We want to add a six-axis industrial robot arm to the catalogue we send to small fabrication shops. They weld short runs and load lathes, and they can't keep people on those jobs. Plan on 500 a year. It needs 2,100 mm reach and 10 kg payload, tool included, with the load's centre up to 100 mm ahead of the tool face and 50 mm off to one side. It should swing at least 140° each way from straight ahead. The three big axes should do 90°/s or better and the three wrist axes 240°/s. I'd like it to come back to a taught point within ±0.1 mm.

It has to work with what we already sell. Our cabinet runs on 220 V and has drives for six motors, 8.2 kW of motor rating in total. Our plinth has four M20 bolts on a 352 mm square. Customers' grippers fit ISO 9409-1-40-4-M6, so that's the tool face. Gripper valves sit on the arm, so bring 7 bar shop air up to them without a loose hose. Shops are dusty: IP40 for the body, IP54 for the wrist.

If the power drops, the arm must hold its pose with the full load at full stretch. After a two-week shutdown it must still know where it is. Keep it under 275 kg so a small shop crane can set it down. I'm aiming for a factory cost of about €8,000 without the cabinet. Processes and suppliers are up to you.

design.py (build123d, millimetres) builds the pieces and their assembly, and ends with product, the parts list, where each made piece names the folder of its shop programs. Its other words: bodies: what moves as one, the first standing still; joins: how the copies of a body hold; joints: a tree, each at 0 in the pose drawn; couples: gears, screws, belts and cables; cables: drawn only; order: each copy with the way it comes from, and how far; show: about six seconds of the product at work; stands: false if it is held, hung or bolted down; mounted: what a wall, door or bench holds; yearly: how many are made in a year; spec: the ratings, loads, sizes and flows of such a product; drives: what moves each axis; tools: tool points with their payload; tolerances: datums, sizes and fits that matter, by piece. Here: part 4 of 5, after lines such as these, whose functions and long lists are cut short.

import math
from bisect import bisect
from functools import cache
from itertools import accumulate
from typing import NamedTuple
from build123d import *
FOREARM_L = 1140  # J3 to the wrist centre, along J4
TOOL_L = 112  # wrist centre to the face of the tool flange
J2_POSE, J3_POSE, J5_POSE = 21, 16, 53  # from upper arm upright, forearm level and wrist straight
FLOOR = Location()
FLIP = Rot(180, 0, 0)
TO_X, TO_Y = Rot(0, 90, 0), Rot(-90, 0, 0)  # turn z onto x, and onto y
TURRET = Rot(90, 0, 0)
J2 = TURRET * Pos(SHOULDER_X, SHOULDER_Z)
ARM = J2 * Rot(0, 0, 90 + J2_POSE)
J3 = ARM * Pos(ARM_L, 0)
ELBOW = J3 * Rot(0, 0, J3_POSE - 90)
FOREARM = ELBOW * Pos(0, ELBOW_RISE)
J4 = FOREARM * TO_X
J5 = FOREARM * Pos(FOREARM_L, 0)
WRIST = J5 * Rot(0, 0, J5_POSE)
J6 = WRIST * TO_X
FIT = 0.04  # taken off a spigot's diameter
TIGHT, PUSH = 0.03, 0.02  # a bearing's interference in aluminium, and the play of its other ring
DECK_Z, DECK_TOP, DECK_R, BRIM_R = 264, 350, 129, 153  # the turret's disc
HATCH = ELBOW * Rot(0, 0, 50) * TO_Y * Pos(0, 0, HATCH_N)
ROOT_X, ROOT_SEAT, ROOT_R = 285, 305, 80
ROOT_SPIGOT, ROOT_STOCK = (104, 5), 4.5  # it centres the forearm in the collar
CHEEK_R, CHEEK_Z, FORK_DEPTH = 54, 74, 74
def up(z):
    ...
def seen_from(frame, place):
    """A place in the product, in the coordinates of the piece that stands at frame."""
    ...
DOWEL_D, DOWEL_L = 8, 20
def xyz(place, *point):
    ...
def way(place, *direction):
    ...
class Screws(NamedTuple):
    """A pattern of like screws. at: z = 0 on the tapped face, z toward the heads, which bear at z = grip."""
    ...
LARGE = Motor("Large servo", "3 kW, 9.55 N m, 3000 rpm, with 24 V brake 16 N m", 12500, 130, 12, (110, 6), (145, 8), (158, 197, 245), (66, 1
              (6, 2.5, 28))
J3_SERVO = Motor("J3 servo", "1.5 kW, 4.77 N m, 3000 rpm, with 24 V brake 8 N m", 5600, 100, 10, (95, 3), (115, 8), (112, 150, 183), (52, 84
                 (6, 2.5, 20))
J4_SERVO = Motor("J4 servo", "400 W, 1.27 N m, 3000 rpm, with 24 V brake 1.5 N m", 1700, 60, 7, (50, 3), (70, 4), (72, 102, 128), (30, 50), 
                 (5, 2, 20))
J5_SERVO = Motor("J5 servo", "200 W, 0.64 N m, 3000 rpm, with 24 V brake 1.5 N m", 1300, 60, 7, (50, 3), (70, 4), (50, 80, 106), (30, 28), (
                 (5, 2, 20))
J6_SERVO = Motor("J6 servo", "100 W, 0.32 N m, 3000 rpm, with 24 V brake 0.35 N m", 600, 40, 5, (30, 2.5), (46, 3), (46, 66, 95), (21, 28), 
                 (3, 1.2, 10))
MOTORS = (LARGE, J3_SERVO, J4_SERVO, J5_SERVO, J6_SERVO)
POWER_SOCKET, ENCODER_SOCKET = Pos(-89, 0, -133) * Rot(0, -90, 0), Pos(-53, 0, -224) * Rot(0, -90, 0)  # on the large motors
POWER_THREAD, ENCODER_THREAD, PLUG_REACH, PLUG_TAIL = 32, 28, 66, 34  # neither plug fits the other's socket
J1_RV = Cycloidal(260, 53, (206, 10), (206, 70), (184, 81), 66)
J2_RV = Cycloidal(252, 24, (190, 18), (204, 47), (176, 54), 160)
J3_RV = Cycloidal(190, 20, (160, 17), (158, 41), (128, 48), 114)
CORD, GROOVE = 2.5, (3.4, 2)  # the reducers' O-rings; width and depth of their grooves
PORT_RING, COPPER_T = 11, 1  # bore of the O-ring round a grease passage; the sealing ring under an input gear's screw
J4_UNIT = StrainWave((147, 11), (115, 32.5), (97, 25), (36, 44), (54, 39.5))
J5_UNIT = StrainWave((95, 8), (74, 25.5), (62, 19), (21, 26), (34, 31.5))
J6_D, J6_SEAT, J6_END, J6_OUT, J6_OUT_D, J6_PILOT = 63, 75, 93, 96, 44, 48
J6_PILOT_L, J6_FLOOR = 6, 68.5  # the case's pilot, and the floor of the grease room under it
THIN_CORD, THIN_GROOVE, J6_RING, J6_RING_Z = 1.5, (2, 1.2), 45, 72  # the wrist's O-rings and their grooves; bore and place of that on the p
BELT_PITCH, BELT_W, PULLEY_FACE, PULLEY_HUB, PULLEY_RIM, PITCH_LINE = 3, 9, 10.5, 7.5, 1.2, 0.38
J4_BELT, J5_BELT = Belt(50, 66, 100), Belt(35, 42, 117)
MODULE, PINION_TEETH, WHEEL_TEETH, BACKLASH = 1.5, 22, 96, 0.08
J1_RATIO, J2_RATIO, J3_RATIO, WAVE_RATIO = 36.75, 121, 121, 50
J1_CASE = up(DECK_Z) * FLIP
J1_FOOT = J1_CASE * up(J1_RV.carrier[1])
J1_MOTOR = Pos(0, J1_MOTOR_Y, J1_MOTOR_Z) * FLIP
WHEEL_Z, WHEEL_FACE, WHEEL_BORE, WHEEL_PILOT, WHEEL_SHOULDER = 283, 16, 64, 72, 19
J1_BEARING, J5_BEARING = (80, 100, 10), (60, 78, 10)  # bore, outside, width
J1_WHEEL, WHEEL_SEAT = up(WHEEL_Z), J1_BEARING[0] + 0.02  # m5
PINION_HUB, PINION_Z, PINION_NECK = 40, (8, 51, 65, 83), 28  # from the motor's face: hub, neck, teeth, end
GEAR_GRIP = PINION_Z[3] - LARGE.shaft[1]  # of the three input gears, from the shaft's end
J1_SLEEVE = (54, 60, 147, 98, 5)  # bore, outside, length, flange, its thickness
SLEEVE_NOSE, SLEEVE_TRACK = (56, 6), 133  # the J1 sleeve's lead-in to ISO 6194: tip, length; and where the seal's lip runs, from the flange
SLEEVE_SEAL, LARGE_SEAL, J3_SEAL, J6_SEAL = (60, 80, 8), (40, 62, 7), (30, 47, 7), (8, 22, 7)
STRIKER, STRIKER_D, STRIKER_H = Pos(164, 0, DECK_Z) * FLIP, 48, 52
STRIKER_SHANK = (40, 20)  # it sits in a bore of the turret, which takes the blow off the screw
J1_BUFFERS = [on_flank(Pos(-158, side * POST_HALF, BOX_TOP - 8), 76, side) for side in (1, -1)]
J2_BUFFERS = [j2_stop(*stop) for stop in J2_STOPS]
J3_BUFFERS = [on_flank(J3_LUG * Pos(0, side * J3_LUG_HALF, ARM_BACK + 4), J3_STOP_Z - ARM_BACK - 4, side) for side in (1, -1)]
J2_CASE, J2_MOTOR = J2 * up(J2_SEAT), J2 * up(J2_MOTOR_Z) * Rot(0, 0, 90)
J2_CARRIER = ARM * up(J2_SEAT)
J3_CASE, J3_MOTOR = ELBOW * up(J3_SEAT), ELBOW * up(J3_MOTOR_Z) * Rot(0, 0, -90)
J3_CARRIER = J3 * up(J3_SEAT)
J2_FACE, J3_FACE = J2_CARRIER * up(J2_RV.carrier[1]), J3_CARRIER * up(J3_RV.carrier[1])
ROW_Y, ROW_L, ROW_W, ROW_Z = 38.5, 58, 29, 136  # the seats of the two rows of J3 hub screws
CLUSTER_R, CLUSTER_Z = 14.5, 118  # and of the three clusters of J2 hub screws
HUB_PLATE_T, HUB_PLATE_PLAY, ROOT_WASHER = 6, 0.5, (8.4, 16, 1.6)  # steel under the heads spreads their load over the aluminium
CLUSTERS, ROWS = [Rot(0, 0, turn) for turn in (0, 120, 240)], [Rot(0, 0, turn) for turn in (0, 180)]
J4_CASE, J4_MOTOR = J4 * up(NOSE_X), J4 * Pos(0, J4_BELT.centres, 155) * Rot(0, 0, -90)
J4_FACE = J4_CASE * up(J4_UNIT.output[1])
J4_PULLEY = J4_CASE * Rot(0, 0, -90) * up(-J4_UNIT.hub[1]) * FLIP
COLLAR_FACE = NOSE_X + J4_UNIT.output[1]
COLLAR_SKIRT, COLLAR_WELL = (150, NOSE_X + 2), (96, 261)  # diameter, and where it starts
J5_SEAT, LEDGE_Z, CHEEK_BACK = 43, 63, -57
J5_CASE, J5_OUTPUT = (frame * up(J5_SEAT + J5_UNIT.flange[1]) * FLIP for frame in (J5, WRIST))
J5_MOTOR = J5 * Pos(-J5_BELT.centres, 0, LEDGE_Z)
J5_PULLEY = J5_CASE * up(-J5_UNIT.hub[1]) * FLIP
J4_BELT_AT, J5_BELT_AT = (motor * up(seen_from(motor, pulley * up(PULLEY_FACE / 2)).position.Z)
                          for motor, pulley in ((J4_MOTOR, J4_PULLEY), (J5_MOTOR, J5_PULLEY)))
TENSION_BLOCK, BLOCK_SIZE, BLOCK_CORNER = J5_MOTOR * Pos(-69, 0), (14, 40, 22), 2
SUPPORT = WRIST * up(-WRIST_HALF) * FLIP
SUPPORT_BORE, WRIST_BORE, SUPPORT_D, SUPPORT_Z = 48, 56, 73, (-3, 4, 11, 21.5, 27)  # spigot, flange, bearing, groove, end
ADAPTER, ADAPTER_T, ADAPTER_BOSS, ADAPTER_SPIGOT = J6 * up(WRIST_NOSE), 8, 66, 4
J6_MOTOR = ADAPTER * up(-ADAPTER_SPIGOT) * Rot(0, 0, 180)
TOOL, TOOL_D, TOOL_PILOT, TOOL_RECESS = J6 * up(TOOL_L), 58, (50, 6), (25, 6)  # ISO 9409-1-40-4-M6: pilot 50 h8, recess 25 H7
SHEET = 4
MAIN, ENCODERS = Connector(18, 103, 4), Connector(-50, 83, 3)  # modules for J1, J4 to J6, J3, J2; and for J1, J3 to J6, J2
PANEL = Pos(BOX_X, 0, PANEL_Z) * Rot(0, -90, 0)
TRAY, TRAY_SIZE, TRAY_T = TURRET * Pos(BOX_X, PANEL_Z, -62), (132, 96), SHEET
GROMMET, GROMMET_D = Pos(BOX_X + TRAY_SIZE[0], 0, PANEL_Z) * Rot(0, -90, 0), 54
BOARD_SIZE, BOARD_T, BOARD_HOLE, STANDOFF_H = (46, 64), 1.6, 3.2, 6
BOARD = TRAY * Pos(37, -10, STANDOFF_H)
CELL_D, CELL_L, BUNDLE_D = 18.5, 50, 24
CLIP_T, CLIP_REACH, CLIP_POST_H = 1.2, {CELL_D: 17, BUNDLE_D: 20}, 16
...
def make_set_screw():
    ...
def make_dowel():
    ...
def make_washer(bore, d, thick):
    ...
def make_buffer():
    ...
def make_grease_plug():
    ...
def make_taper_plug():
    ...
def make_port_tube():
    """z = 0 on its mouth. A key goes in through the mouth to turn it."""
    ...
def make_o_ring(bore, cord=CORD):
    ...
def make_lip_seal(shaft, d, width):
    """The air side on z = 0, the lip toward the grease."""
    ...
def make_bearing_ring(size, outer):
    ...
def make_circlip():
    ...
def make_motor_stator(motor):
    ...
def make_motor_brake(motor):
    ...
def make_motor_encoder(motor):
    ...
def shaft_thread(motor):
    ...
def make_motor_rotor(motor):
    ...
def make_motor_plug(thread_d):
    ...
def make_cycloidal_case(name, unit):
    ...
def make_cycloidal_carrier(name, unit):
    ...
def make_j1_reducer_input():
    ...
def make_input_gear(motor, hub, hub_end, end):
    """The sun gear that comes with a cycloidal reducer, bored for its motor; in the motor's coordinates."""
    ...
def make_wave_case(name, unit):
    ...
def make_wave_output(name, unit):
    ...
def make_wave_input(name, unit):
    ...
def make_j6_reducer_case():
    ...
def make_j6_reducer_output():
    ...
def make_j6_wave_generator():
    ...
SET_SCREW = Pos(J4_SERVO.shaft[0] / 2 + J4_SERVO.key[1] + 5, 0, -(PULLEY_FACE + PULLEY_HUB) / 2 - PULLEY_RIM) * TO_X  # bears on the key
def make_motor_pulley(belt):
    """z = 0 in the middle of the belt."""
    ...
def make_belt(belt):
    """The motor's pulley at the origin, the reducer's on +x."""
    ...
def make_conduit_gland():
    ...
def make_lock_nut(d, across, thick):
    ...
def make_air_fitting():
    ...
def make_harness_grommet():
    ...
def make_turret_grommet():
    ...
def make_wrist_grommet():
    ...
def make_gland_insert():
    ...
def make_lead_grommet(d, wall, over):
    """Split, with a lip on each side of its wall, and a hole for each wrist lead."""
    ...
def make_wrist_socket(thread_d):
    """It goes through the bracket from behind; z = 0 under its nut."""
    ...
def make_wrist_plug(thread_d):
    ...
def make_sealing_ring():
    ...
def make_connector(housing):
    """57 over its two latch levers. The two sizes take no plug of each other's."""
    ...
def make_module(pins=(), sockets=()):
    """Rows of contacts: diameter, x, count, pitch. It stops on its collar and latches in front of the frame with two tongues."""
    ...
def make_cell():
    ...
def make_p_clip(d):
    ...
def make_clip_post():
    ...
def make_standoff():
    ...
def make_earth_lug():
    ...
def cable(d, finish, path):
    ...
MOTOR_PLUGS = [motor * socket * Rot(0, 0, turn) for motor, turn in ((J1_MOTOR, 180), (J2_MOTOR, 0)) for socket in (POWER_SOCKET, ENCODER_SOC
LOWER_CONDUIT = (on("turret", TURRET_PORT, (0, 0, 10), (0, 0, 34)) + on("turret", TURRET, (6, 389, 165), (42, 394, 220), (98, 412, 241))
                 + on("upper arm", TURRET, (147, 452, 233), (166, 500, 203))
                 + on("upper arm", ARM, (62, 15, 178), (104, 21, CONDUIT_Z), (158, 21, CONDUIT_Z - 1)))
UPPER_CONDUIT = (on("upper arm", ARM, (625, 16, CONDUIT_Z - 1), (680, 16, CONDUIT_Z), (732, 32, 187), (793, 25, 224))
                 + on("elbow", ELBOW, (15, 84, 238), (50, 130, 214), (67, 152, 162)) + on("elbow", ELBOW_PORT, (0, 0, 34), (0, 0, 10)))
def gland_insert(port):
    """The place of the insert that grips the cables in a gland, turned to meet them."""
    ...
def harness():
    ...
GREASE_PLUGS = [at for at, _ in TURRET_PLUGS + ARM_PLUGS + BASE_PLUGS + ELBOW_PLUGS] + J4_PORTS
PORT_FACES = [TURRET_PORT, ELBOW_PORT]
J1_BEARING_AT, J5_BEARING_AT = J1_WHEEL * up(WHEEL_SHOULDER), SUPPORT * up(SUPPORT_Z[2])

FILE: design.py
SPIGOT_RINGS = [unit.spigot[0] - 2 * GROOVE[1] for unit in (J1_RV, J2_RV, J3_RV)]
IN_GROOVE = up(-GROOVE[1] / 2)

if __name__ == "__main__":
    buffer, grease_plug = make_buffer(), make_grease_plug()
    power_plug, encoder_plug = map(make_wrist_plug, SOCKET_THREADS)
    power_socket, encoder_socket = map(make_wrist_socket, SOCKET_THREADS)
    power_nut, encoder_nut = (make_lock_nut(d, d + 3, SOCKET_NUT_T) for d in SOCKET_THREADS)
    wrist_cover, saddle, clamp_plate = make_wrist_cover(), make_conduit_saddle(), make_clamp_plate()
    assembly = Compound(children=[
        FLOOR * make_base(),  # Base-1
        PANEL * make_connector_plate(),  # Connector plate-1
        *PANEL_SCREWS.placed(),  # Connector plate screw
        MAIN.at * make_connector(MAIN),  # Main connector-1
        ENCODERS.at * make_connector(ENCODERS),  # Encoder connector-1
        *[MAIN.slots[k] * make_module(pins=[(4, -3, 3, 9), (1.6, 4, 4, 7)]) for k in (0, 2, 3)],  # Power module
        MAIN.slots[1] * make_module(pins=[(1.6, x, 6, 4.4) for x in (-3, 3)]),  # Wrist power module-1
        *[at * make_module(sockets=[(1, x, 5, 5) for x in (-5, -2.5, 0, 2.5, 5)]) for at in ENCODERS.slots],  # Encoder module
        *CONNECTOR_SCREWS.placed(),  # Connector screw
        *[at * make_air_fitting() for at in AIR_PORTS],  # Air fitting
        TRAY * make_battery_tray(),  # Battery tray-1
        *TRAY_SCREWS.placed(),  # Tray screw
        *[BOARD * Pos(*spot, -STANDOFF_H) * make_standoff() for spot in BOARD_SCREWS.spots],  # Board standoff
        BOARD * make_battery_board(),  # Battery board-1
        *BOARD_SCREWS.placed(),  # Board screw
        *[at * make_cell() for at in CELLS],  # Backup cell
        *[at * make_p_clip(CELL_D) for at in CELLS],  # Cell clip
        *CLIP_SCREWS.placed(),  # Cell clip screw
        *[earth.at * make_earth_lug() for earth in (BASE_EARTH, ARM_EARTH)],  # Earth lug
        *BASE_EARTH.placed(),  # Base earth screw
        *ARM_EARTH.placed(),  # Arm earth screw
        UNDERSIDE * make_bottom_cover(),  # Bottom cover-1
        *BOTTOM_SCREWS.placed(),  # Bottom cover screw, thread lock
        LABEL * make_rating_plate(),  # Rating plate-1
        *LABEL_SCREWS.placed(),  # Rating plate screw
        *[at * buffer for at in J1_BUFFERS + J2_BUFFERS + J3_BUFFERS],  # Stop buffer

        J1_CASE * make_cycloidal_case("J1 reducer case", J1_RV),  # J1 reducer case-1
        J1_CASE * make_cycloidal_carrier("J1 reducer carrier", J1_RV),  # J1 reducer carrier-1
        J1_WHEEL * make_j1_reducer_input(),  # J1 reducer input-1
        J1_CASE * up(-5) * make_o_ring(SPIGOT_RINGS[0]),  # J1 case O-ring-1
        J1_FOOT * IN_GROOVE * make_o_ring(J1_RV.ring),  # J1 face O-ring-1
        *J1_FOOT_SCREWS.placed(),  # J1 carrier screw
        *J1_CASE_SCREWS.placed(),  # J1 case screw
        J1_FOOT * make_j1_cable_sleeve(),  # J1 cable sleeve-1
        *J1_SLEEVE_SCREWS.placed(),  # J1 sleeve screw
        GROMMET * make_harness_grommet(),  # Harness grommet-1
        BAND_EXIT * make_turret_grommet(),  # Turret grommet-1
        *[at * up(-DOWEL_L / 2) * make_dowel() for at in HUB_DOWELS],  # Hub dowel
        up(322) * FLIP * make_lip_seal(*SLEEVE_SEAL),  # J1 sleeve seal-1
        J1_WHEEL * make_centre_gear(),  # Centre gear-1
        *WHEEL_SCREWS.placed(),  # Centre gear screw, thread lock
        J1_BEARING_AT * make_bearing_ring(J1_BEARING, True),  # J1 bearing outer ring-1
        J1_BEARING_AT * make_bearing_ring(J1_BEARING, False),  # J1 bearing inner ring-1
        J1_MOTOR * make_j1_pinion(),  # J1 pinion-1
        *PINION_SCREW.placed(),  # J1 pinion screw, thread lock
        *[screw.at * up(GEAR_GRIP) * make_sealing_ring() for screw in (PINION_SCREW, J2_GEAR_SCREW, J3_GEAR_SCREW)],  # Sealing ring
        *[at * make_motor_stator(LARGE) for at in (J1_MOTOR, J2_MOTOR)],  # Large servo stator
        *[at * make_motor_rotor(LARGE) for at in (J1_MOTOR, J2_MOTOR)],  # Large servo rotor
        *[at * make_motor_brake(LARGE) for at in (J1_MOTOR, J2_MOTOR)],  # Large servo brake
        *[at * make_motor_encoder(LARGE) for at in (J1_MOTOR, J2_MOTOR)],  # Large servo encoder
        *[at * make_motor_plug(POWER_THREAD) for at in MOTOR_PLUGS[::2]],  # Angled power plug
        *[at * make_motor_plug(ENCODER_THREAD) for at in MOTOR_PLUGS[1::2]],  # Angled plug
        *J1_MOTOR_SCREWS.placed(),  # J1 motor screw
        *[at * make_lip_seal(*LARGE_SEAL) for at in (J1_MOTOR * up(13), J2_CASE * up(-27))],  # Input seal
        TURRET * make_turret(),  # Turret-1
        STRIKER * make_stop_striker(),  # Stop striker-1
        *STRIKER_SCREW.placed(),  # Striker screw, thread lock
        *[at * grease_plug for at in GREASE_PLUGS],  # Grease plug
        TURRET_PORT * make_turret_conduit_plate(),  # Turret conduit plate-1
        *TURRET_PORT_SCREWS.placed(),  # Turret port screw
        *[at * up(SHEET) * make_conduit_gland() for at in PORT_FACES],  # Conduit gland
        *[at * make_lock_nut(GLAND_D, 55, -5) for at in PORT_FACES],  # Gland nut
        *[gland_insert(at) * make_gland_insert() for at in PORT_FACES],  # Gland insert
        *[at * make_p_clip(BUNDLE_D) for at in (LEAD_CLIP, *ARM_CLIPS)],  # Lead clip
        *LEAD_CLIP_SCREW.placed(),  # Lead clip screw

        J2_CASE * make_cycloidal_case("J2 reducer case", J2_RV),  # J2 reducer case-1
        J2_CARRIER * make_cycloidal_carrier("J2 reducer carrier", J2_RV),  # J2 reducer carrier-1
        J2_MOTOR * make_input_gear(LARGE, LARGE_SEAL[0], 58, 116),  # J2 reducer input-1
        J2_CASE * up(-5) * make_o_ring(SPIGOT_RINGS[1]),  # J2 case O-ring-1
        J2_FACE * IN_GROOVE * make_o_ring(J2_RV.ring),  # J2 face O-ring-1
        *J2_CASE_SCREWS.placed(),  # J2 case screw
        *J2_GEAR_SCREW.placed(),  # J2 input screw, thread lock
        *J2_MOTOR_SCREWS.placed(),  # J2 motor screw
        ARM * make_upper_arm(),  # Upper arm-1
        *[ARM * turn * up(CLUSTER_Z) * make_j2_washer_plate() for turn in CLUSTERS],  # J2 washer plate
        *J2_HUB_SCREWS.placed(),  # J2 hub screw
        *[at * make_clip_post() for at in CLIP_POSTS],  # Clip post
        *ARM_CLIP_SCREWS.placed(),  # Arm clip screw
        *ARM_POST_SCREWS.placed(),  # Arm post screw, thread lock
        *[at * IN_GROOVE * make_o_ring(PORT_RING) for at in PORT_RINGS],  # Port O-ring
        *[at * saddle for at in SADDLES],  # Conduit saddle
        *[at * make_arm_bulkhead() for at in BULKHEADS],  # Arm bulkhead
        *[at * make_taper_plug() for at in (*FIXTURE_PLUGS, J6_FILL)],  # Taper plug
        *LOWER_SADDLE_SCREWS.placed(),  # Lower saddle screw
        *UPPER_SADDLE_SCREWS.placed(),  # Upper saddle screw
        *[at * clamp_plate for at in CLAMP_PLATES],  # Clamp plate
        *LOWER_CLAMP_SCREWS.placed(),  # Lower plate screw
        *UPPER_CLAMP_SCREWS.placed(),  # Upper plate screw

        J3_CASE * make_cycloidal_case("J3 reducer case", J3_RV),  # J3 reducer case-1
        J3_CARRIER * make_cycloidal_carrier("J3 reducer carrier", J3_RV),  # J3 reducer carrier-1
        J3_MOTOR * make_input_gear(J3_SERVO, J3_SEAL[0], 42, 86),  # J3 reducer input-1
        J3_CASE * up(-5) * make_o_ring(SPIGOT_RINGS[2]),  # J3 case O-ring-1
        J3_FACE * IN_GROOVE * make_o_ring(J3_RV.ring),  # J3 face O-ring-1
        *J3_CASE_SCREWS.placed(),  # J3 case screw
        *[J3 * turn * up(ROW_Z) * make_j3_washer_plate() for turn in ROWS],  # J3 washer plate
        *J3_HUB_SCREWS.placed(),  # J3 hub screw
        *J3_GEAR_SCREW.placed(),  # J3 input screw, thread lock
        J3_CASE * up(-26) * make_lip_seal(*J3_SEAL),  # J3 input seal-1
        J3_MOTOR * make_motor_stator(J3_SERVO),  # J3 servo stator-1
        J3_MOTOR * make_motor_rotor(J3_SERVO),  # J3 servo rotor-1
        J3_MOTOR * make_motor_brake(J3_SERVO),  # J3 servo brake-1
        J3_MOTOR * make_motor_encoder(J3_SERVO),  # J3 servo encoder-1
        *J3_MOTOR_SCREWS.placed(),  # J3 motor screw
        ELBOW * make_elbow_housing(),  # Elbow housing-1
        CAP * make_j3_motor_cover(),  # J3 motor cover-1
        *CAP_SCREWS.placed(),  # J3 cover screw
        HATCH * make_elbow_rear_cover(),  # Elbow rear cover-1
        *HATCH_SCREWS.placed(),  # Rear cover screw
        ELBOW_PORT * make_elbow_conduit_plate(),  # Elbow conduit plate-1
        *ELBOW_PORT_SCREWS.placed(),  # Elbow port screw
        BRACKET * make_plug_bracket(),  # Plug bracket-1
        *BRACKET_SCREWS.placed(),  # Plug bracket screw, thread lock
        WRIST_SOCKETS[0] * power_socket,  # J5 power socket-1
        WRIST_SOCKETS[1] * encoder_socket,  # J5 encoder socket-1
        WRIST_SOCKETS[2] * power_socket,  # J6 power socket-1
        WRIST_SOCKETS[3] * encoder_socket,  # J6 encoder socket-1
        *[at * power_nut for at in WRIST_SOCKETS[::2]],  # Power socket nut
        *[at * encoder_nut for at in WRIST_SOCKETS[1::2]],  # Encoder socket nut
        WRIST_SOCKETS[0] * power_plug,  # J5 power plug-1
        WRIST_SOCKETS[1] * encoder_plug,  # J5 encoder plug-1
        WRIST_SOCKETS[2] * power_plug,  # J6 power plug-1
        WRIST_SOCKETS[3] * encoder_plug,  # J6 encoder plug-1
        BRACKET_EYE * make_lead_grommet(BRACKET_EYE_D, BRACKET_T, 0.8),  # Bracket grommet-1
        FOREARM_EYE * make_lead_grommet(FOREARM_EYE_D, FOREARM_WEB, 2),  # Forearm grommet-1

        J4_CASE * make_wave_case("J4 reducer case", J4_UNIT),  # J4 reducer case-1
        J4_CASE * make_wave_output("J4 reducer output", J4_UNIT),  # J4 reducer output-1
        J4_CASE * make_wave_input("J4 reducer input", J4_UNIT),  # J4 reducer input-1
        *J4_CASE_SCREWS.placed(),  # J4 case screw
        *[at * make_port_tube() for at in J4_PORTS],  # Grease port tube
        J4_PULLEY * make_j4_driven_pulley(),  # J4 driven pulley-1
        *J4_PULLEY_SCREWS.placed(),  # J4 pulley screw, thread lock
        J4_BELT_AT * make_belt(J4_BELT),  # J4 belt-1
        J4_BELT_AT * make_motor_pulley(J4_BELT),  # J4 motor pulley-1
        *[at * SET_SCREW * make_set_screw() for at in (J4_BELT_AT, J5_BELT_AT)],  # Pulley set screw, thread lock
        J4_MOTOR * make_motor_stator(J4_SERVO),  # J4 servo stator-1
        J4_MOTOR * make_motor_rotor(J4_SERVO),  # J4 servo rotor-1
        J4_MOTOR * make_motor_brake(J4_SERVO),  # J4 servo brake-1
        J4_MOTOR * make_motor_encoder(J4_SERVO),  # J4 servo encoder-1
        *J4_MOTOR_SCREWS.placed(),  # J4 motor screw
        J4_MOTOR * make_j4_motor_plate(),  # J4 motor plate-1
        *J4_PLATE_SCREWS.placed(),  # J4 plate screw
        *J4_TENSION_SCREW.placed(),  # J4 tension screw, thread lock
        J4 * make_j4_collar(),  # J4 collar-1
        J4 * up(COLLAR_WELL[1]) * make_j4_washer_plate(),  # J4 washer plate-1
        *COLLAR_SCREWS.placed(),  # Collar screw, thread lock
        J4_SLEEVE_SCREWS.at * make_j4_cable_sleeve(),  # J4 cable sleeve-1
        *J4_SLEEVE_SCREWS.placed(),  # J4 sleeve screw
        J4 * Pos(*ROOT_DOWEL, ROOT_X - DOWEL_L / 2) * make_dowel(),  # Forearm dowel-1
        FOREARM * make_forearm(),  # Forearm-1
        *[J4 * Pos(*spot, ROOT_SEAT) * make_washer(*ROOT_WASHER) for spot in ROOT_SCREWS.spots],  # Forearm washer
        *ROOT_SCREWS.placed(),  # Forearm screw

        J5_CASE * make_wave_case("J5 reducer case", J5_UNIT),  # J5 reducer case-1
        J5_OUTPUT * make_wave_output("J5 reducer output", J5_UNIT),  # J5 reducer output-1
        J5_CASE * make_wave_input("J5 reducer input", J5_UNIT),  # J5 reducer input-1
        *J5_CASE_SCREWS.placed(),  # J5 case screw, thread lock
        J5_PULLEY * make_j5_driven_pulley(),  # J5 driven pulley-1
        *J5_PULLEY_SCREWS.placed(),  # J5 pulley screw, thread lock
        J5_BELT_AT * make_belt(J5_BELT),  # J5 belt-1
        J5_BELT_AT * make_motor_pulley(J5_BELT),  # J5 motor pulley-1
        J5_MOTOR * make_motor_stator(J5_SERVO),  # J5 servo stator-1
        J5_MOTOR * make_motor_rotor(J5_SERVO),  # J5 servo rotor-1
        J5_MOTOR * make_motor_brake(J5_SERVO),  # J5 servo brake-1
        J5_MOTOR * make_motor_encoder(J5_SERVO),  # J5 servo encoder-1
        *J5_MOTOR_SCREWS.placed(),  # J5 motor screw
        J5_MOTOR * make_j5_motor_plate(),  # J5 motor plate-1
        *J5_PLATE_SCREWS.placed(),  # J5 plate screw
        TENSION_BLOCK * make_tension_block(),  # Tension block-1
        *BLOCK_SCREWS.placed(),  # Tension block screw
        *TENSION_SCREW.placed(),  # Belt tension screw, thread lock
        *[at * up((GASKET_GAP - GASKET_T) / 2) * make_wrist_gasket() for at in CHEEKS],  # Wrist gasket
        *[at * wrist_cover for at in WRIST_COVERS],  # Wrist cover
        *BELT_COVER_SCREWS.placed(),  # Belt cover screw
        *CABLE_COVER_SCREWS.placed(),  # Cable cover screw
        WRIST * make_wrist_body(),  # Wrist body-1
        *WRIST_SCREWS.placed(),  # Wrist screw, thread lock
        SUPPORT * make_j5_support_ring(),  # J5 support ring-1
        *SUPPORT_SCREWS.placed(),  # Support ring screw, thread lock
        J5_BEARING_AT * make_bearing_ring(J5_BEARING, True),  # J5 bearing outer ring-1
        J5_BEARING_AT * make_bearing_ring(J5_BEARING, False),  # J5 bearing inner ring-1
        SUPPORT * up(SUPPORT_Z[3] + 0.05) * make_circlip(),  # J5 circlip-1
        SUPPORT * make_wrist_grommet(),  # Wrist grommet-1

        ADAPTER * make_j6_adapter(),  # J6 adapter-1
        *ADAPTER_SCREWS.placed(),  # Adapter screw
        ADAPTER * up(ADAPTER_GROOVE[2] / 2) * make_o_ring(58, THIN_CORD),  # Adapter O-ring-1
        J6 * up(J6_RING_Z) * make_o_ring(J6_RING, THIN_CORD),  # J6 case O-ring-1
        J6_VENT * make_set_screw(),  # J6 vent screw, thread sealant-1
        J6 * up(J6_FLOOR - J6_SEAL[2]) * make_lip_seal(*J6_SEAL),  # J6 input seal-1

        J6_MOTOR * make_motor_stator(J6_SERVO),  # J6 servo stator-1
        J6_MOTOR * make_motor_rotor(J6_SERVO),  # J6 servo rotor-1
        J6_MOTOR * make_motor_brake(J6_SERVO),  # J6 servo brake-1
        J6_MOTOR * make_motor_encoder(J6_SERVO),  # J6 servo encoder-1
        *J6_MOTOR_SCREWS.placed(),  # J6 motor screw
        J6 * make_j6_reducer_case(),  # J6 reducer case-1
        J6 * make_j6_reducer_output(),  # J6 reducer output-1
        J6_MOTOR * make_j6_wave_generator(),  # J6 reducer input-1
        *J6_GEAR_SCREW.placed(),  # J6 input screw, thread lock
        *J6_CASE_SCREWS.placed(),  # J6 case screw
        TOOL * make_tool_flange(),  # Tool flange-1
        *TOOL_SCREWS.placed(),  # Tool flange screw, thread lock
    ])

# ---------------------------------------------------------------- product

RED, BLACK = "#f0141e paint", "#16181c paint"
# The cap screws of the joints are of class 12.9. The hub screws are drawn to 55 kN (J2) and 65 kN (J3), and the forearm's to 18 kN, which their plates and
# washers lay on the castings at 130 MPa or less. At a friction of 0.15 the hubs pass 6400 and 2600 N m, over five times the reducers' ratings.
# The collar's are drawn to 10 kN on their ring: that joint stays shut to 1760 N m, or 1320 N m a quarter slacker.
# Heads that bear straight on aluminium are drawn to 30% of their yield.
SCREWS = [value for value in list(globals().values()) if isinstance(value, Screws)]
MADE = {
    "Base": ("ductile iron", BLACK),
    "Turret": ("ductile iron", RED),
    # The A356 castings go out to be solution treated and aged to T6 before they are milled; the shop has no furnace step for that.
    **dict.fromkeys(("Upper arm", "Elbow housing", "Forearm", "Wrist body"), ("aluminium A356", RED)),
    "Wrist cover": ("ABS", "#262c38 plastic"),
    **dict.fromkeys(("Elbow rear cover", "J3 motor cover"), ("ABS", "#16181c plastic")),
    **dict.fromkeys(("Centre gear", "J1 pinion"), ("case-hardening steel 16MnCr5", "ground steel")),
    **dict.fromkeys(("J1 cable sleeve", "Stop striker", "J5 support ring", "Tool flange"), ("steel C45", "blackened steel")),
    "J4 cable sleeve": ("acetal (POM)", "white plastic"),
    "J4 collar": ("aluminium 6061-T6", BLACK),
    **dict.fromkeys(("J4 driven pulley", "J5 driven pulley", "J6 adapter", "Tension block", "Conduit saddle"), ("aluminium 6061-T6", "anodised aluminium")),
    **dict.fromkeys(("Connector plate", "Turret conduit plate", "Elbow conduit plate"), ("mild steel S235", BLACK)),
    "Clamp plate": ("mild steel S235", RED),
    **dict.fromkeys(("J4 motor plate", "J5 motor plate", "Battery tray"), ("mild steel S235", "zinc steel")),
    "Rating plate": ("aluminium 5052-H32", "anodised aluminium"),
    "Battery board": ("FR4", "green"),
    "Bottom cover": ("mild steel S235", BLACK),
    "Wrist gasket": ("foam", "black rubber"),
    "J2 washer plate": ("wear steel 450 HB", RED),
    "J3 washer plate": ("wear steel 450 HB", "blackened steel"),
    "Plug bracket": ("mild steel S235", "zinc steel"),
    "J4 washer plate": ("wear steel 450 HB", "blackened steel"),
    "Arm bulkhead": ("foam", "black rubber"),
}
# Name as sold; grams of the case, the output and the input.
# The cycloidal units have the ratings of their class. Their flanges and hole circles are sized to this robot, from no maker's drawing, so they are
# ordered to this interface, with its dowel holes and grease passages
REDUCERS = {
    "J1": ("cycloidal reducer, hollow, 100C class, 36.75 to 1, 980 N m, with angular contact main bearings for 2450 N m", 9500, 9000, 1300),
    "J2": ("cycloidal reducer, 110E class, 121 to 1, 1078 N m, with angular contact main bearings for 2940 N m", 6500, 10900, 550),
    "J3": ("cycloidal reducer, 40E class, 121 to 1, 412 N m, with angular contact main bearings for 1666 N m", 4300, 5000, 280),
    "J4": ("hollow strain wave reducer with output spigot, size 32, 50 to 1, 76 N m, bore 36, output bearing for 580 N m, "
           "with two grease ports and a dowel hole", 3060, 900, 400),
    "J5": ("hollow strain wave reducer with output spigot, size 20, 50 to 1, 25 N m, bore 21", 970, 280, 130),
    "J6": ("strain wave reducer, flat unit 17, 50 to 1, 11 N m, with crossed roller bearing", 260, 140, 60),
}


def bought(name, material, finish, grams, threads=(), **more):
    return {"bought": name, "material": material, "finish": finish, "grams": grams, **({"threads": list(threads)} if threads else {}), **more}


def thread(male, d, pitch, z0, z1, at=FLOOR):
    return {"male": male, "d": d, "pitch": pitch, "from": xyz(at, 0, 0, z0), "to": xyz(at, 0, 0, z1)}


def reducer(axis):
    """The copies of a reducer: case, output, input."""
    return [f"{axis} reducer {part}-1" for part in ("case", "carrier" if axis < "J4" else "output", "input")]


def reducer_pieces(axis):
    name, *grams = REDUCERS[axis]
    parts = [copy[:-2] for copy in reducer(axis)]
    return {part: bought(name, "alloy steel", "bright steel", weight, [t for holes in HOLES.get(part, ()) for t in holes.threads()])
            for part, weight in zip(parts, grams)}


def servo(axis):
    """The copies of a motor: stator, brake, encoder, rotor."""
    name, number = (LARGE.name, axis[1]) if axis < "J3" else (f"{axis} servo", 1)
    return [f"{name} {part}-{number}" for part in ("stator", "brake", "encoder", "rotor")]


def servo_pieces(motor):
    name = f"AC servo motor 220 V, {motor.side} flange, {motor.rating} and absolute encoder"
    power, signal = ([thread(True, d, 1.5, 0, 10, at)] if motor is LARGE else () for d, at in ((POWER_THREAD, POWER_SOCKET), (ENCODER_THREAD, ENCODER_SOCKET)))
    parts = {"stator": (0.56, BLACK, power), "rotor": (0.24, "bright steel", shaft_thread(motor).threads()), "brake": (0.16, BLACK, ()),
             "encoder": (0.04, BLACK, signal)}
    return {f"{motor.name} {part}": bought(name, "steel", finish, round(share * motor.grams), threads) for part, (share, finish, threads) in parts.items()}


def lip_seal(size, grams):
    return bought("rotary shaft seal {} x {} x {}, type A, nbr".format(*size), "rubber NBR", "black rubber", grams)


def bearing(axis):
    return [f"{axis} bearing outer ring-1", f"{axis} bearing inner ring-1"]


def copies(*items):
    """Names of copies, from names, lists of names and sets of screws."""
    return [name for item in items for name in (item.copies if isinstance(item, Screws) else [item] if isinstance(item, str) else item)]


def numbered(name, first, last):
    return [f"{name}-{k}" for k in range(first, last + 1)]


def put(what, at=None, travel=40):
    """A step of assembly: it comes in against the z of at."""
    return {"put": copies(what), **({"from": way(at), "travel": travel} if at else {})}


def screw_in(screws):
    return put(screws, screws.at, screws.length + 2)


def lay(name):
    return {"put": [name], "in_place": "wound"}


def group(name, *steps):
    return {"group": name, "steps": list(steps)}


def fittings(name, first, places, travel=14):
    return [put(f"{name}-{first + k}", at, travel) for k, at in enumerate(places)]


def port(number, plate, screws):
    at = PORT_FACES[number - 1]
    return [group(plate, put(f"{plate}-1"), put(f"Conduit gland-{number}", at), put(f"Gland nut-{number}", at * FLIP), put(f"Gland insert-{number}", at)),
            put(f"@{plate}", at, 20), screw_in(screws)]


def slide_in(name, *moves):
    """Down into a hub pocket of the upper arm, and along its cavity."""
    return {"put": [name], "path": [way(ARM, *step) for step in moves]}


def posted_clip(number, run):
    """A clip is closed on its post outside the arm, and drawn in with the harness."""
    return [group(f"clip {number}", put(f"Clip post-{number}"), put(f"Lead clip-{number + 1}", ARM), put(ARM_CLIP_SCREWS.copies[number - 1], ARM, 12)),
            slide_in(f"@clip {number}", (0, 0, 14), (run, 0), (0, 0, 90))]


def backed_saddle(number, *run):
    return [group(f"saddle {number}", put(f"Conduit saddle-{number}"), put(f"Arm bulkhead-{number}", BULKHEADS[number - 1])),
            slide_in(f"@saddle {number}", run, (0, 0, 80))]


def fit_socket(socket, nut, at):
    """On the trunk's end it comes in by the elbow's port, and under the J4 motor to the bracket."""
    (x, y, _), (_, from_y, from_z) = (seen_from(ELBOW, place).position for place in (ELBOW_PORT, at))
    moves = [(x, 0), (0, 112 - from_y), (0, 0, 52 - from_z), (0, y - 112), (0, 0, 120)]
    return [{"put": [socket], "path": [way(ELBOW, *step) for step in moves]},
            {"put": [nut], "path": [way(at, 0, 0, 15), way(ELBOW, 0, 0, -from_z), way(HATCH, 0, 0, 120)]}]


def hinge(name, on_link, moves, at, limits=None, pose=0):
    return {"name": name, "type": "hinge", "on": on_link, "moves": moves, "at": xyz(at, 0, 0, 0), "axis": way(at),
            **({"range": [v - pose for v in limits]} if limits else {})}


def geared(follows, axis, ratio):
    return {"follows": follows, "drive": axis, "ratio": ratio, "between": reducer(axis)[:0:-1], "unit": True}


# The controller plans every move inside these torques, N m. They keep the tilt on the J1 bearings under 2400 of their 2450 N m, and on J4's under
# 570 of 580 N m; J2 and J3 still reach full speed in 0.3 s with 10 kg at full stretch. Only an emergency stop goes beyond, toward the peaks.
MOVE_TORQUE = {"J2": 1950, "J3": 780}


def drive(axis, rated, peak, speed):
    return {"joint": axis, "by": servo(axis)[::3], "rated": rated, "peak": peak, "limit": MOVE_TORQUE.get(axis, peak), "speed": speed, "brake": True}


def bored_seats(name):
    # The arm's length is calibrated. The forearm's two seats lie 90 apart, and 0.045 out of line at most:
    # the play of the J5 reducer's pilot, the support ring and its bearing takes up 0.035 to 0.06 of that, and the cheek gives by the rest.
    position = {"Turret": 0.06, "Elbow housing": 0.05, "Upper arm": 0.15, "Forearm": 0.09}.get(name, 0.03)
    return [{"at": xyz(holes.at, 0, 0, -holes.depth / 2), "d": holes.d, "size": "JS6" if holes.d == J5_BEARING[1] - TIGHT else "H7", "position": position}
            for holes in HOLES.get(name, ()) if holes.kind == "seat"]


def fit(d, z, size, at=FLOOR, **more):
    return {"at": xyz(at, 0, 0, z), "d": d, "size": size, **more}


# Journals, pilots and seal tracks, and the faces that they seat on. js on a size as drawn is m5 on the centre gear, g6 under the J5 bearing and f7 on spigots.
FITS = {
    "Centre gear": [fit(WHEEL_PILOT, 2, "H6"), fit(WHEEL_SEAT, WHEEL_SHOULDER + 5, "js5", position=0.02, ra=0.8)],
    "J1 pinion": [fit(LARGE.shaft[0], PINION_Z[0] + 15, "H6"), fit(PINION_HUB, PINION_Z[0] + 15, "h8", position=0.02, ra=0.4)],
    "J1 cable sleeve": [fit(J1_SLEEVE[1] - FIT, -SLEEVE_TRACK, "js7", position=0.05, ra=0.4)],
    "Stop striker": [fit(STRIKER_SHANK[0] - FIT, -STRIKER_SHANK[1] / 2, "js8")],
    "J4 collar": [fit(J4_UNIT.output[0], COLLAR_FACE - 1, "H7"), fit(ROOT_SPIGOT[0], ROOT_X - 3, "H7", position=0.05),
                  {"at": [0, 10 - ROOT_R, ROOT_X], "place": 0.02}],
    "Forearm": [fit(ROOT_SPIGOT[0] - FIT, ROOT_X - 2, "js7", TO_X, position=0.3)],  # 857 from the J5 bore; what is off is calibrated
    **{f"{axis} driven pulley": [fit(unit.hub[0], -1, "H7")] for axis, unit in (("J4", J4_UNIT), ("J5", J5_UNIT))},
    "J5 support ring": [fit(WRIST_BORE - FIT, -1, "js7"), fit(J5_BEARING[0] - PUSH, SUPPORT_Z[2] + 5, "js6", position=0.03, ra=0.8)],
    "J6 adapter": [fit(WRIST_BORE - FIT, -ADAPTER_SPIGOT / 2, "js8")],
    "Tool flange": [fit(J6_OUT_D, J6_OUT - TOOL_L - 1, "H7"), fit(TOOL_RECESS[0], -3, "H7"), fit(TOOL_PILOT[0] - FIT, -3, [0, FIT])],
}
# Cheek, J5 bore, root face: from these the forearm's spigot aims J4 at the wrist centre.
DATUMS = {"Forearm": {"datums": [[FOREARM_L + CHEEK_R - 4, 0, -CHEEK_Z], [FOREARM_L, (J5_BEARING[1] - TIGHT) / 2, CHEEK_BACK + 3], [ROOT_X, 10 - ROOT_R, 0]]}}


def move(seconds, *angles):
    return {"move": {f"J{k + 1}": angle for k, angle in enumerate(angles)}, "seconds": seconds}


PLUG_COPIES, SOCKET_COPIES = ([f"{axis} {use} {part}-1" for axis in ("J5", "J6") for use in ("power", "encoder")] for part in ("plug", "socket"))
NUT_COPIES = [f"{use} socket nut-{k}" for k in (1, 2) for use in ("Power", "Encoder")]
POWER_MODULES, ENCODER_MODULES = [*numbered("Power module", 1, 3), "Wrist power module-1"], numbered("Encoder module", 1, 3)

product = {
    "name": "Six-axis industrial robot arm, 2100 mm reach, 10 kg payload",
    "yearly": 500,
    "pieces": {
        **{name: {"folder": name.lower().replace(" ", "_"), "material": material, "finish": finish} for name, (material, finish) in MADE.items()},
        **{name: piece for axis in REDUCERS for name, piece in reducer_pieces(axis).items()},
        **{name: piece for motor in MOTORS for name, piece in servo_pieces(motor).items()},
        **{screws.name: {"bought": f"{screws.standard} M{screws.d}x{screws.length}", "finish": screws.finish} for screws in SCREWS},
        **{f"J{k + 1} case O-ring": {"bought": f"ORING {bore}x{CORD}"} for k, bore in enumerate(SPIGOT_RINGS)},
        **{f"J{k + 1} face O-ring": {"bought": f"ORING {unit.ring}x{CORD}"} for k, unit in enumerate((J1_RV, J2_RV, J3_RV))},
        "Adapter O-ring": {"bought": f"ORING 58x{THIN_CORD}"},
        "J6 case O-ring": {"bought": f"ORING {J6_RING}x{THIN_CORD}"},
        "Port O-ring": {"bought": f"ORING {PORT_RING}x{CORD}"},
        "Sealing ring": bought("flat sealing ring DIN 7603 6 x 10 x 1, copper, for M6", "copper", "copper", 0.4),
        "J1 sleeve seal": lip_seal(SLEEVE_SEAL, 38),
        "Input seal": lip_seal(LARGE_SEAL, 27),
        "J3 input seal": lip_seal(J3_SEAL, 16),
        "J6 input seal": lip_seal(J6_SEAL, 5),
        **{ring[:-2]: bought("thin section bearing {} x {} x {}, radial, sealed, C3, {} kN".format(*size, load), "bearing steel", "ground steel", grams)
           for axis, size, load, grams in (("J1", J1_BEARING, 15, 75), ("J5", J5_BEARING, 11.4, 52)) for ring in bearing(axis)},
        **{f"{axis} belt": bought(f"timing belt HTD 3M, 3 mm pitch, {BELT_W} wide, endless, {belt.teeth} teeth", "rubber", "black rubber", 7, flexible=True)
           for axis, belt in (("J4", J4_BELT), ("J5", J5_BELT))},
        **{f"{axis} motor pulley": bought(f"timing pulley HTD 3M, {belt.driver} teeth, {BELT_W} mm belt, {flanges}, bore 14, keyway", "aluminium 6061",
                                          "aluminium", grams, [thread(False, 4, 0.7, 0, -4.7, SET_SCREW)])
           for axis, belt, flanges, grams in (("J4", J4_BELT, "one flange", 56), ("J5", J5_BELT, "two flanges", 32))},
        **dict.fromkeys(("Pulley set screw, thread lock", "J6 vent screw, thread sealant"), {"bought": "ISO4026 M4x5"}),
        **dict.fromkeys(("Forearm dowel", "Hub dowel"), {"bought": f"ISO2338 {DOWEL_D}x{DOWEL_L}"}),
        "Forearm washer": {"bought": "ISO7089 M8"},  # 300 HV
        "J5 circlip": bought("external circlip DIN 471 60 x 2", "spring steel", "blackened steel", 13, flexible=True),
        "Stop buffer": bought("rubber stop buffer 25 x 15 with M6 stud", "rubber", "black rubber", 16, [thread(True, 6, 1, 0, -10)]),
        "Grease plug": bought("screw plug DIN 908 M10 x 1 with sealing ring", "steel", "zinc steel", 7, [thread(True, 10, 1, 0, -8)]),
        "Taper plug": bought("taper screw plug DIN906 M8x1, steel, hexagon socket 4", "mild steel S235", "blackened steel", 2.5,
                             [thread(True, *TAPER_PLUG[:2], 0, -TAPER_PLUG[2])]),
        "Grease port tube": bought("lubrication extension, M6 male with thread sealant to M10 x 1 female, 25 long", "steel", "zinc steel", 22,
                                   [thread(True, PORT_TUBE[2], 1, -PORT_TUBE[1], -PORT_TUBE[1] - 6), thread(False, 10, 1, 0, -11)]),
        "Angled plug": bought("angled circular encoder plug M28, 7 poles, shielded, keyed, 5 A", "aluminium", BLACK, 130,
                              [thread(False, ENCODER_THREAD, 1.5, 0, 11)]),
        "Angled power plug": bought("angled circular motor plug M32, 4 poles of 46 A and 2 for the brake, 500 V, keyed", "aluminium", BLACK, 170,
                                    [thread(False, POWER_THREAD, 1.5, 0, 11)]),
        "Conduit gland": bought("gland for liquid-tight conduit 1 1/2 in, M50 x 1.5", "PA6", "black plastic", 30, [thread(True, GLAND_D, 1.5, 0, -SHEET - 8)]),
        "Gland nut": bought("gland lock nut M50 x 1.5", "brass", "nickel", 28, [thread(False, GLAND_D, 1.5, 0, -5)]),
        **{name: bought(f"heavy-duty rectangular connector {size}, bulkhead housing with frame for {housing.count} modules and earth, coded, latched",
                        "aluminium", "#2a2c30 paint", grams)
           for name, housing, size, grams in (("Main connector", MAIN, "16B", 125), ("Encoder connector", ENCODERS, "10B", 105))},
        **{name: bought(f"snap-in connector module, {contacts}", "PC", "grey plastic", grams)
           for name, contacts, grams in (("Power module", "3 pins of 40 A and 4 of 10 A, 830 V", 26), ("Wrist power module", "12 pins of 10 A, 250 V", 22),
                                         ("Encoder module", "25 sockets of 4 A, 50 V", 20))},
        "Air fitting": bought("push-in bulkhead union for 4 mm tube, M10 x 1, 10 bar", "brass", "nickel", 18, [thread(True, 10, 1, 0, -9)]),
        "Harness grommet": bought("split cable grommet 54 for fourteen cables", "rubber EPDM", "black rubber", 32),
        "Turret grommet": bought("split oblong cable grommet {} x {} for four cables".format(*BAND_SLOT), "rubber NBR", "black rubber", 14),
        "Wrist grommet": bought("split cable grommet 48 for two cables", "rubber NBR", "black rubber", 22),
        "Gland insert": bought("split cord grip insert 40 for ten cables", "rubber NBR", "black rubber", 18),
        "Bracket grommet": bought(f"split cable grommet {BRACKET_EYE_D} for four cables", "rubber NBR", "black rubber", 9),
        "Forearm grommet": bought(f"split cable grommet {FOREARM_EYE_D} for four cables, IP54", "rubber NBR", "black rubber", 44),
        **{f"{axis} {use} {part}": bought(f"circular {name} M{d} x 1, {kind}, key {key}", "brass", "nickel", grams,
                                          [thread(part == "socket", d, 1, start, SOCKET_NOSE + (part == "plug"))])
           for axis, key in (("J5", "A"), ("J6", "B")) for part, name, start in (("plug", "cable plug", SOCKET_NUT_T + 2), ("socket", "rear-mount socket", -2))
           for d, (use, kind, grams) in zip(SOCKET_THREADS, (("power", "5 poles and earth, 630 V 8 A", 24), ("encoder", "8 poles, shielded", 15)))},
        **{f"{use} socket nut": bought(f"panel nut M{d} x 1", "brass", "nickel", 2, [thread(False, d, 1, 0, SOCKET_NUT_T)])
           for use, d in zip(("Power", "Encoder"), SOCKET_THREADS)},
        "Backup cell": bought("lithium thionyl chloride primary cell ER18505, 3.6 V 4 Ah, with leads and plug", "steel", "blue plastic", 30),
        **{name: bought(f"P-clip, nylon, {int(d)}", "PA6", "black plastic", 2, flexible=True)
           for name, d in (("Cell clip", CELL_D), ("Lead clip", BUNDLE_D))},
        "Clip post": bought(f"hexagon standoff M4 x {CLIP_POST_H}, tapped through", "steel", "zinc steel", 4, [thread(False, 4, 0.7, CLIP_POST_H, 0)]),
        "Board standoff": bought("hexagon standoff M3 x 6, male-female", "brass", "brass", 1.3,
                                 [thread(True, 3, 0.5, 0, -5), thread(False, 3, 0.5, STANDOFF_H, 0.8)]),
        "Earth lug": bought("bare ring terminal 2.5 mm2, M4", "copper", "tin", 1.2),
    },
    "bodies": {
        "base": ["Base-1"],
        "turret": copies("Turret-1", "J1 reducer case-1", "J1 case O-ring-1", J1_CASE_SCREWS, "J1 sleeve seal-1", "J1 bearing outer ring-1", servo("J1")[:3],
                         servo("J2")[:3], J1_MOTOR_SCREWS, J2_MOTOR_SCREWS,
                         numbered("Angled plug", 1, 2), numbered("Input seal", 1, 2), "Stop striker-1", STRIKER_SCREW, numbered("Stop buffer", 3, 4),
                         numbered("Angled power plug", 1, 2), numbered("Grease plug", 1, 3), "Turret grommet-1", "Hub dowel-4",
                         "Turret conduit plate-1", TURRET_PORT_SCREWS, "Conduit gland-1", "Gland nut-1", "Gland insert-1", "Lead clip-1", LEAD_CLIP_SCREW,
                         "J2 reducer case-1", "J2 case O-ring-1", J2_CASE_SCREWS),
        "upper arm": copies("Upper arm-1", "J2 reducer carrier-1", "J2 face O-ring-1", J2_HUB_SCREWS, "J3 reducer carrier-1", "J3 face O-ring-1", J3_HUB_SCREWS,
                            numbered("Conduit saddle", 1, 2), LOWER_SADDLE_SCREWS,
                            UPPER_SADDLE_SCREWS, numbered("Clamp plate", 1, 2), LOWER_CLAMP_SCREWS, UPPER_CLAMP_SCREWS, numbered("Stop buffer", 5, 6),
                            numbered("Grease plug", 4, 5), numbered("Port O-ring", 1, 2), "Earth lug-2", ARM_EARTH, numbered("Hub dowel", 2, 3),
                            numbered("J2 washer plate", 1, 3), numbered("J3 washer plate", 1, 2), numbered("Lead clip", 2, 3), numbered("Clip post", 1, 2),
                            ARM_CLIP_SCREWS, ARM_POST_SCREWS, numbered("Arm bulkhead", 1, 2), numbered("Taper plug", 1, 4)),
        "elbow": copies("Elbow housing-1", "J3 reducer case-1", "J3 case O-ring-1", J3_CASE_SCREWS, "J3 input seal-1", servo("J3")[:3], J3_MOTOR_SCREWS,
                        "J3 motor cover-1", CAP_SCREWS, "Elbow rear cover-1", HATCH_SCREWS,
                        "Elbow conduit plate-1", ELBOW_PORT_SCREWS, "Conduit gland-2", "Gland nut-2", "Gland insert-2", "Plug bracket-1", BRACKET_SCREWS,
                        PLUG_COPIES, SOCKET_COPIES, NUT_COPIES, "Bracket grommet-1", J4_TENSION_SCREW, "Hub dowel-5", numbered("Grease port tube", 1, 2),
                        numbered("Grease plug", 7, 9), "Air fitting-2", "J4 reducer case-1", J4_CASE_SCREWS, "J4 belt-1", servo("J4")[:3], J4_MOTOR_SCREWS,
                        "J4 motor plate-1", J4_PLATE_SCREWS),
        "forearm": copies("Forearm-1", "J4 reducer output-1", "J4 collar-1", COLLAR_SCREWS, "J4 cable sleeve-1", J4_SLEEVE_SCREWS,
                          "J4 washer plate-1", "Forearm dowel-1", ROOT_SCREWS, "J5 reducer case-1", J5_CASE_SCREWS,
                          "J5 belt-1", servo("J5")[:3], J5_MOTOR_SCREWS, "J5 motor plate-1", J5_PLATE_SCREWS, "Tension block-1", BLOCK_SCREWS, TENSION_SCREW,
                          numbered("Wrist cover", 1, 2), numbered("Wrist gasket", 1, 2), BELT_COVER_SCREWS,
                          CABLE_COVER_SCREWS, "J5 bearing outer ring-1", numbered("Forearm washer", 1, 4), "Forearm grommet-1"),
        "wrist": copies("Wrist body-1", "J5 reducer output-1", WRIST_SCREWS, "J5 support ring-1", SUPPORT_SCREWS, "J5 bearing inner ring-1", "J5 circlip-1",
                        "J6 adapter-1", ADAPTER_SCREWS, "Adapter O-ring-1", "Wrist grommet-1", "J6 case O-ring-1", "J6 vent screw, thread sealant-1",
                        "J6 input seal-1", servo("J6")[:3], J6_MOTOR_SCREWS, "J6 reducer case-1", J6_CASE_SCREWS),
        "flange": copies("Tool flange-1", "J6 reducer output-1", "Port O-ring-3", TOOL_SCREWS, "Taper plug-5"),
        "J1 input": copies("Centre gear-1", "J1 reducer input-1", WHEEL_SCREWS, "J1 bearing inner ring-1"),
        "J1 rotor": copies(servo("J1")[3], "J1 pinion-1", "Sealing ring-1", PINION_SCREW),
        "J2 rotor": copies(servo("J2")[3], "J2 reducer input-1", "Sealing ring-2", J2_GEAR_SCREW),
        "J3 rotor": copies(servo("J3")[3], "J3 reducer input-1", "Sealing ring-3", J3_GEAR_SCREW),
        "J4 input": copies("J4 reducer input-1", "J4 driven pulley-1", J4_PULLEY_SCREWS),
        "J4 rotor": copies(servo("J4")[3], "J4 motor pulley-1", "Pulley set screw, thread lock-1"),
        "J5 input": copies("J5 reducer input-1", "J5 driven pulley-1", J5_PULLEY_SCREWS),
        "J5 rotor": copies(servo("J5")[3], "J5 motor pulley-1", "Pulley set screw, thread lock-2"),
        "J6 rotor": copies(servo("J6")[3], "J6 reducer input-1", J6_GEAR_SCREW),
    },
    "joins": [
        # The shaft seals are drawn at their bores' size; as sold they are 0.2 to 0.3 over
        *([seal, "Turret-1", "press"] for seal in ("J1 sleeve seal-1", "Input seal-1", "Input seal-2")),
        *([f"Gland insert-{k}", f"Conduit gland-{k}", "press"] for k in (1, 2)),
        ["J1 bearing inner ring-1", "Centre gear-1", "press"],
        ["Harness grommet-1", "Battery tray-1", "press"],
        *([module, "Main connector-1", "snap"] for module in POWER_MODULES),
        *([module, "Encoder connector-1", "snap"] for module in ENCODER_MODULES),
        ["Turret grommet-1", "Turret-1", "press"],
        ["Wrist grommet-1", "J5 support ring-1", "press"],
        ["Bracket grommet-1", "Plug bracket-1", "press"],
        ["Forearm grommet-1", "Forearm-1", "press"],
        *([f"Arm bulkhead-{k}", f"Conduit saddle-{k}", "glue"] for k in (1, 2)),
        *([f"Hub dowel-{k}", f"{casting}-1", "press"] for k, casting in enumerate(("Base", "Upper arm", "Upper arm", "Turret", "Elbow housing"), 1)),
        ["J3 input seal-1", "Elbow housing-1", "press"],
        ["Forearm dowel-1", "J4 collar-1", "press"],
        ["J5 bearing outer ring-1", "Forearm-1", "press"],
        ["J6 input seal-1", "J6 adapter-1", "press"],
        *([f"Cell clip-{k}", f"Backup cell-{k}", "clamp"] for k in (1, 2)),
    ],
    # The ranges are the controller's, which brakes each axis in time to halt inside them. J1, J2 and J3 meet their buffers 1 to 2.5 degrees beyond.
    # A buffer takes 10 J: jogging with the limits off, or a sixth of full speed at full reach. A harder hit ends on the casting; the buffer is then renewed
    # and the reducer checked. The J2 stops bear the reducer's momentary 5390 N m, 35 kN, at about 110 MPa.
    "joints": [
        hinge("J1", "base", "turret", up(DECK_Z - J1_RV.flange / 2), (-155, 155)),
        hinge("J2", "turret", "upper arm", J2_CASE * up(J2_RV.flange / 2), (-140, 65), J2_POSE),
        hinge("J3", "upper arm", "elbow", J3_CASE * up(J3_RV.flange / 2), (-75, 110), J3_POSE),
        hinge("J4", "elbow", "forearm", J4_FACE, (-180, 180)),
        hinge("J5", "forearm", "wrist", J5, (-115, 115), J5_POSE),
        hinge("J6", "wrist", "flange", J6 * up(J6_END), (-360, 360)),
        hinge("J1 input", "turret", "J1 input", J1_WHEEL),
        hinge("J1 rotor", "turret", "J1 rotor", J1_MOTOR * FLIP),
        hinge("J2 rotor", "turret", "J2 rotor", J2_MOTOR),
        hinge("J3 rotor", "elbow", "J3 rotor", J3_MOTOR),
        hinge("J4 input", "elbow", "J4 input", J4_CASE),
        hinge("J4 rotor", "elbow", "J4 rotor", J4_MOTOR),
        hinge("J5 input", "forearm", "J5 input", J5_PULLEY),
        hinge("J5 rotor", "forearm", "J5 rotor", J5_MOTOR),
        hinge("J6 rotor", "wrist", "J6 rotor", J6_MOTOR),
    ],
    "couples": [
        geared("J1 input", "J1", -J1_RATIO),
        {"follows": "J1 rotor", "drive": "J1 input", "ratio": -WHEEL_TEETH / PINION_TEETH, "between": ["J1 pinion-1", "Centre gear-1"]},
        geared("J2 rotor", "J2", J2_RATIO),
        geared("J3 rotor", "J3", -J3_RATIO),
        geared("J4 input", "J4", -WAVE_RATIO),
        geared("J5 input", "J5", -WAVE_RATIO),
        *({"follows": f"{axis} rotor", "drive": f"{axis} input", "between": [f"{axis} motor pulley-1", f"{axis} driven pulley-1"], "belt": f"{axis} belt-1"}
          for axis in ("J4", "J5")),
        geared("J6 rotor", "J6", -WAVE_RATIO),
    ],
    # Motor torque x ratio x efficiency (0.8 cycloidal, 0.7 strain wave), or the reducer's rating where that is less.
    "drives": [drive("J1", 980, 2450, 110), drive("J2", 920, 2690, 146), drive("J3", 412, 1030, 134), drive("J4", 58, 170, 273), drive("J5", 25, 56, 300),
               drive("J6", 11, 23, 336)],
    "tools": [{"on": "Tool flange-1", "at": xyz(TOOL, 0, 0, 0), "payload_kg": 10}],
    # The cabinet holds the mains fuses, the six drivers, the brake supply and the two-channel stop circuit, which cuts the drivers and lets the brakes close.
    # Main connector-1: 3 x 220 V from each driver. Rated / peak current, pin and core: J1, J2 13 / 39 A, 40 A, 2.5 mm2; J3 8.2 / 25 A, 40 A, 1.5 mm2;
    #   J4 2.8 / 8.4 A, 10 A, 0.5 mm2; J5 1.5 / 4.5 A and J6 1.1 / 3.3 A, 10 A, 0.25 mm2.
    #   24 V 3.5 A for the brakes: each has its own output and pin. J1, J2 and J3 have their own returns; the wrist's is a spare pin of the J3 module.
    #   With the drivers off, a hold-to-run button for each axis in the cabinet, or on a 24 V hand box plugged in here, opens that brake alone.
    #   One orange cable takes phases, earth and brake to each motor, and so earths its link; the yellow ones earth the base and the upper arm.
    # Encoder connector-1: 5 V 1 A and a serial line from each driver. One green cable runs to each encoder, and shares no plug with a motor's.
    # 3.6 V 1 mA: the two cells (red leads) feed the battery board, each through a fuse and a diode; a grey lead from each encoder module plugs into it.
    # Air, 7 bar: the blue tube runs from the connector plate to the elbow, for the valves of the tool.
    # The first two entries are hollow conduits
    "cables": [*(cable(CONDUIT_D, "#23262e rubber", path) for path in (LOWER_CONDUIT, UPPER_CONDUIT)), *harness()],

    "order": [
        put("Base-1"), *fittings("Stop buffer", 1, J1_BUFFERS), put("Rating plate-1", LABEL), screw_in(LABEL_SCREWS),
        put("Earth lug-1", FLIP, 160), screw_in(BASE_EARTH), *fittings("Grease plug", 6, GREASE_PLUGS[5:6]), put("Hub dowel-1", FLOOR),
        put("Port O-ring-4", FLOOR),
        # The centre gear lies flat on the press's table while its bearing is pressed on by the inner ring.
        group("centre gear", put("Centre gear-1"), put(bearing("J1"), FLOOR)),
        group("J1 gearing", put(reducer("J1")), lay("J1 case O-ring-1"), put("J1 face O-ring-1", J1_FOOT), put("@centre gear", FLOOR), screw_in(WHEEL_SCREWS)),
        group("turret", put("Turret-1"), put("J1 sleeve seal-1", FLIP, 80), put("Input seal-1", FLOOR), put("Input seal-2", J2), put("Hub dowel-4", J2),
              *fittings("Stop buffer", 3, J2_BUFFERS), *fittings("Grease plug", 1, GREASE_PLUGS[:3]),
              put("@J1 gearing", FLIP, 80), screw_in(J1_CASE_SCREWS), put("Stop striker-1", FLIP), screw_in(STRIKER_SCREW)),
        put("@turret", FLOOR, 120), screw_in(J1_FOOT_SCREWS), put("J1 cable sleeve-1", FLIP, 340), screw_in(J1_SLEEVE_SCREWS),
        put("Bottom cover-1", FLIP), screw_in(BOTTOM_SCREWS),  # the last work from below
        # The J1 and J2 leads go down through slot and sleeve, modules first, and out by the rear opening; grommet and clip are then closed on them.
        put("Turret grommet-1", FLOOR, 20), put("Lead clip-1", LEAD_CLIP, 20), screw_in(LEAD_CLIP_SCREW),
        group("J1 motor", put(servo("J1")), put("J1 pinion-1", J1_MOTOR, 50), put("Sealing ring-1", J1_MOTOR), screw_in(PINION_SCREW)),
        put("@J1 motor", FLOOR, 120), screw_in(J1_MOTOR_SCREWS),
        group("J2 gearing", put(reducer("J2")[:2]), lay("J2 case O-ring-1"), put("J2 face O-ring-1", J2)), put("@J2 gearing", J2, 100),
        screw_in(J2_CASE_SCREWS),
        group("J2 motor", put(servo("J2")), put("J2 reducer input-1", J2, 50), put("Sealing ring-2", J2), screw_in(J2_GEAR_SCREW)),
        put("@J2 motor", J2 * FLIP, 140), screw_in(J2_MOTOR_SCREWS),
        *fittings("Angled power plug", 1, MOTOR_PLUGS[::2]), *fittings("Angled plug", 1, MOTOR_PLUGS[1::2]),
        group("upper arm", put("Upper arm-1"), *fittings("Taper plug", 1, FIXTURE_PLUGS), *fittings("Stop buffer", 5, J3_BUFFERS),
              *fittings("Port O-ring", 1, PORT_RINGS[:2]), *fittings("Hub dowel", 2, HUB_DOWELS[1:3]), *fittings("Grease plug", 4, GREASE_PLUGS[3:5])),
        put("@upper arm", ARM, 80), put(numbered("J2 washer plate", 1, 3), ARM, 100), screw_in(J2_HUB_SCREWS),
        # With the hub screws tight, the trunk goes in: its modules down the J1 sleeve, its small plugs and sockets up the arm.
        slide_in("Earth lug-2", (0, 0, 20), (-130, 0), (0, 0, 80)), put(ARM_EARTH, ARM, 100), *port(1, "Turret conduit plate", TURRET_PORT_SCREWS),
        *posted_clip(1, -240), *posted_clip(2, 215), screw_in(ARM_POST_SCREWS), *backed_saddle(1, -100, 0), screw_in(LOWER_SADDLE_SCREWS),
        *backed_saddle(2, 80, -17), put(numbered("Clamp plate", 1, 2), ARM), screw_in(LOWER_CLAMP_SCREWS), screw_in(UPPER_CLAMP_SCREWS),
        group("J3 gearing", put(reducer("J3")[:2]), lay("J3 case O-ring-1"), put("J3 face O-ring-1", J3)),
        group("J3 motor", put(servo("J3")), put("J3 reducer input-1", J3), put("Sealing ring-3", J3), screw_in(J3_GEAR_SCREW)),
        group("J4 motor", put(servo("J4")), put("J4 motor plate-1", J4), screw_in(J4_MOTOR_SCREWS), put("J4 motor pulley-1", J4),
              put("Pulley set screw, thread lock-1", J4_BELT_AT * SET_SCREW, 20)),
        # The J4 belt goes on the reducer's pulley first. The motor's pulley, open at its front, enters the slack loop; the screw then draws the belt tight.
        group("elbow", put("Elbow housing-1"), put("J3 input seal-1", J3, 80), put("@J3 gearing", J3, 80), screw_in(J3_CASE_SCREWS), put("@J3 motor", CAP, 210),
              screw_in(J3_MOTOR_SCREWS),
              put("Hub dowel-5", J4), put(reducer("J4"), J4, 60), screw_in(J4_CASE_SCREWS), put("J4 driven pulley-1", J4_PULLEY, 30),
              screw_in(J4_PULLEY_SCREWS), put("J4 belt-1", J4_PULLEY, 30), put("@J4 motor", J4_PULLEY, 260), screw_in(J4_TENSION_SCREW),
              screw_in(J4_PLATE_SCREWS), *fittings("Grease port tube", 1, J4_PORTS, 36), *fittings("Grease plug", 7, GREASE_PLUGS[6:]),
              put("Air fitting-2", AIR_PORTS[1]),
              {"put": ["Plug bracket-1"], "path": [way(ELBOW, -30, 0), way(ELBOW, 0, 56), way(ELBOW, 0, 0, 18), way(ELBOW, -200, 0)]}, screw_in(BRACKET_SCREWS),
              put("J4 collar-1", J4), put("J4 washer plate-1", J4), screw_in(COLLAR_SCREWS), put("J4 cable sleeve-1", J4, 140), screw_in(J4_SLEEVE_SCREWS),
              put("Forearm dowel-1", J4)),
        put("@elbow", CAP, 80), put(numbered("J3 washer plate", 1, 2), ARM, 80), screw_in(J3_HUB_SCREWS),
        # Only now does the upper conduit slide down the trunk, over the hub screws and into its saddle.
        screw_in(UPPER_SADDLE_SCREWS), *(step for socket in zip(SOCKET_COPIES, NUT_COPIES, WRIST_SOCKETS) for step in fit_socket(*socket)),
        *port(2, "Elbow conduit plate", ELBOW_PORT_SCREWS),
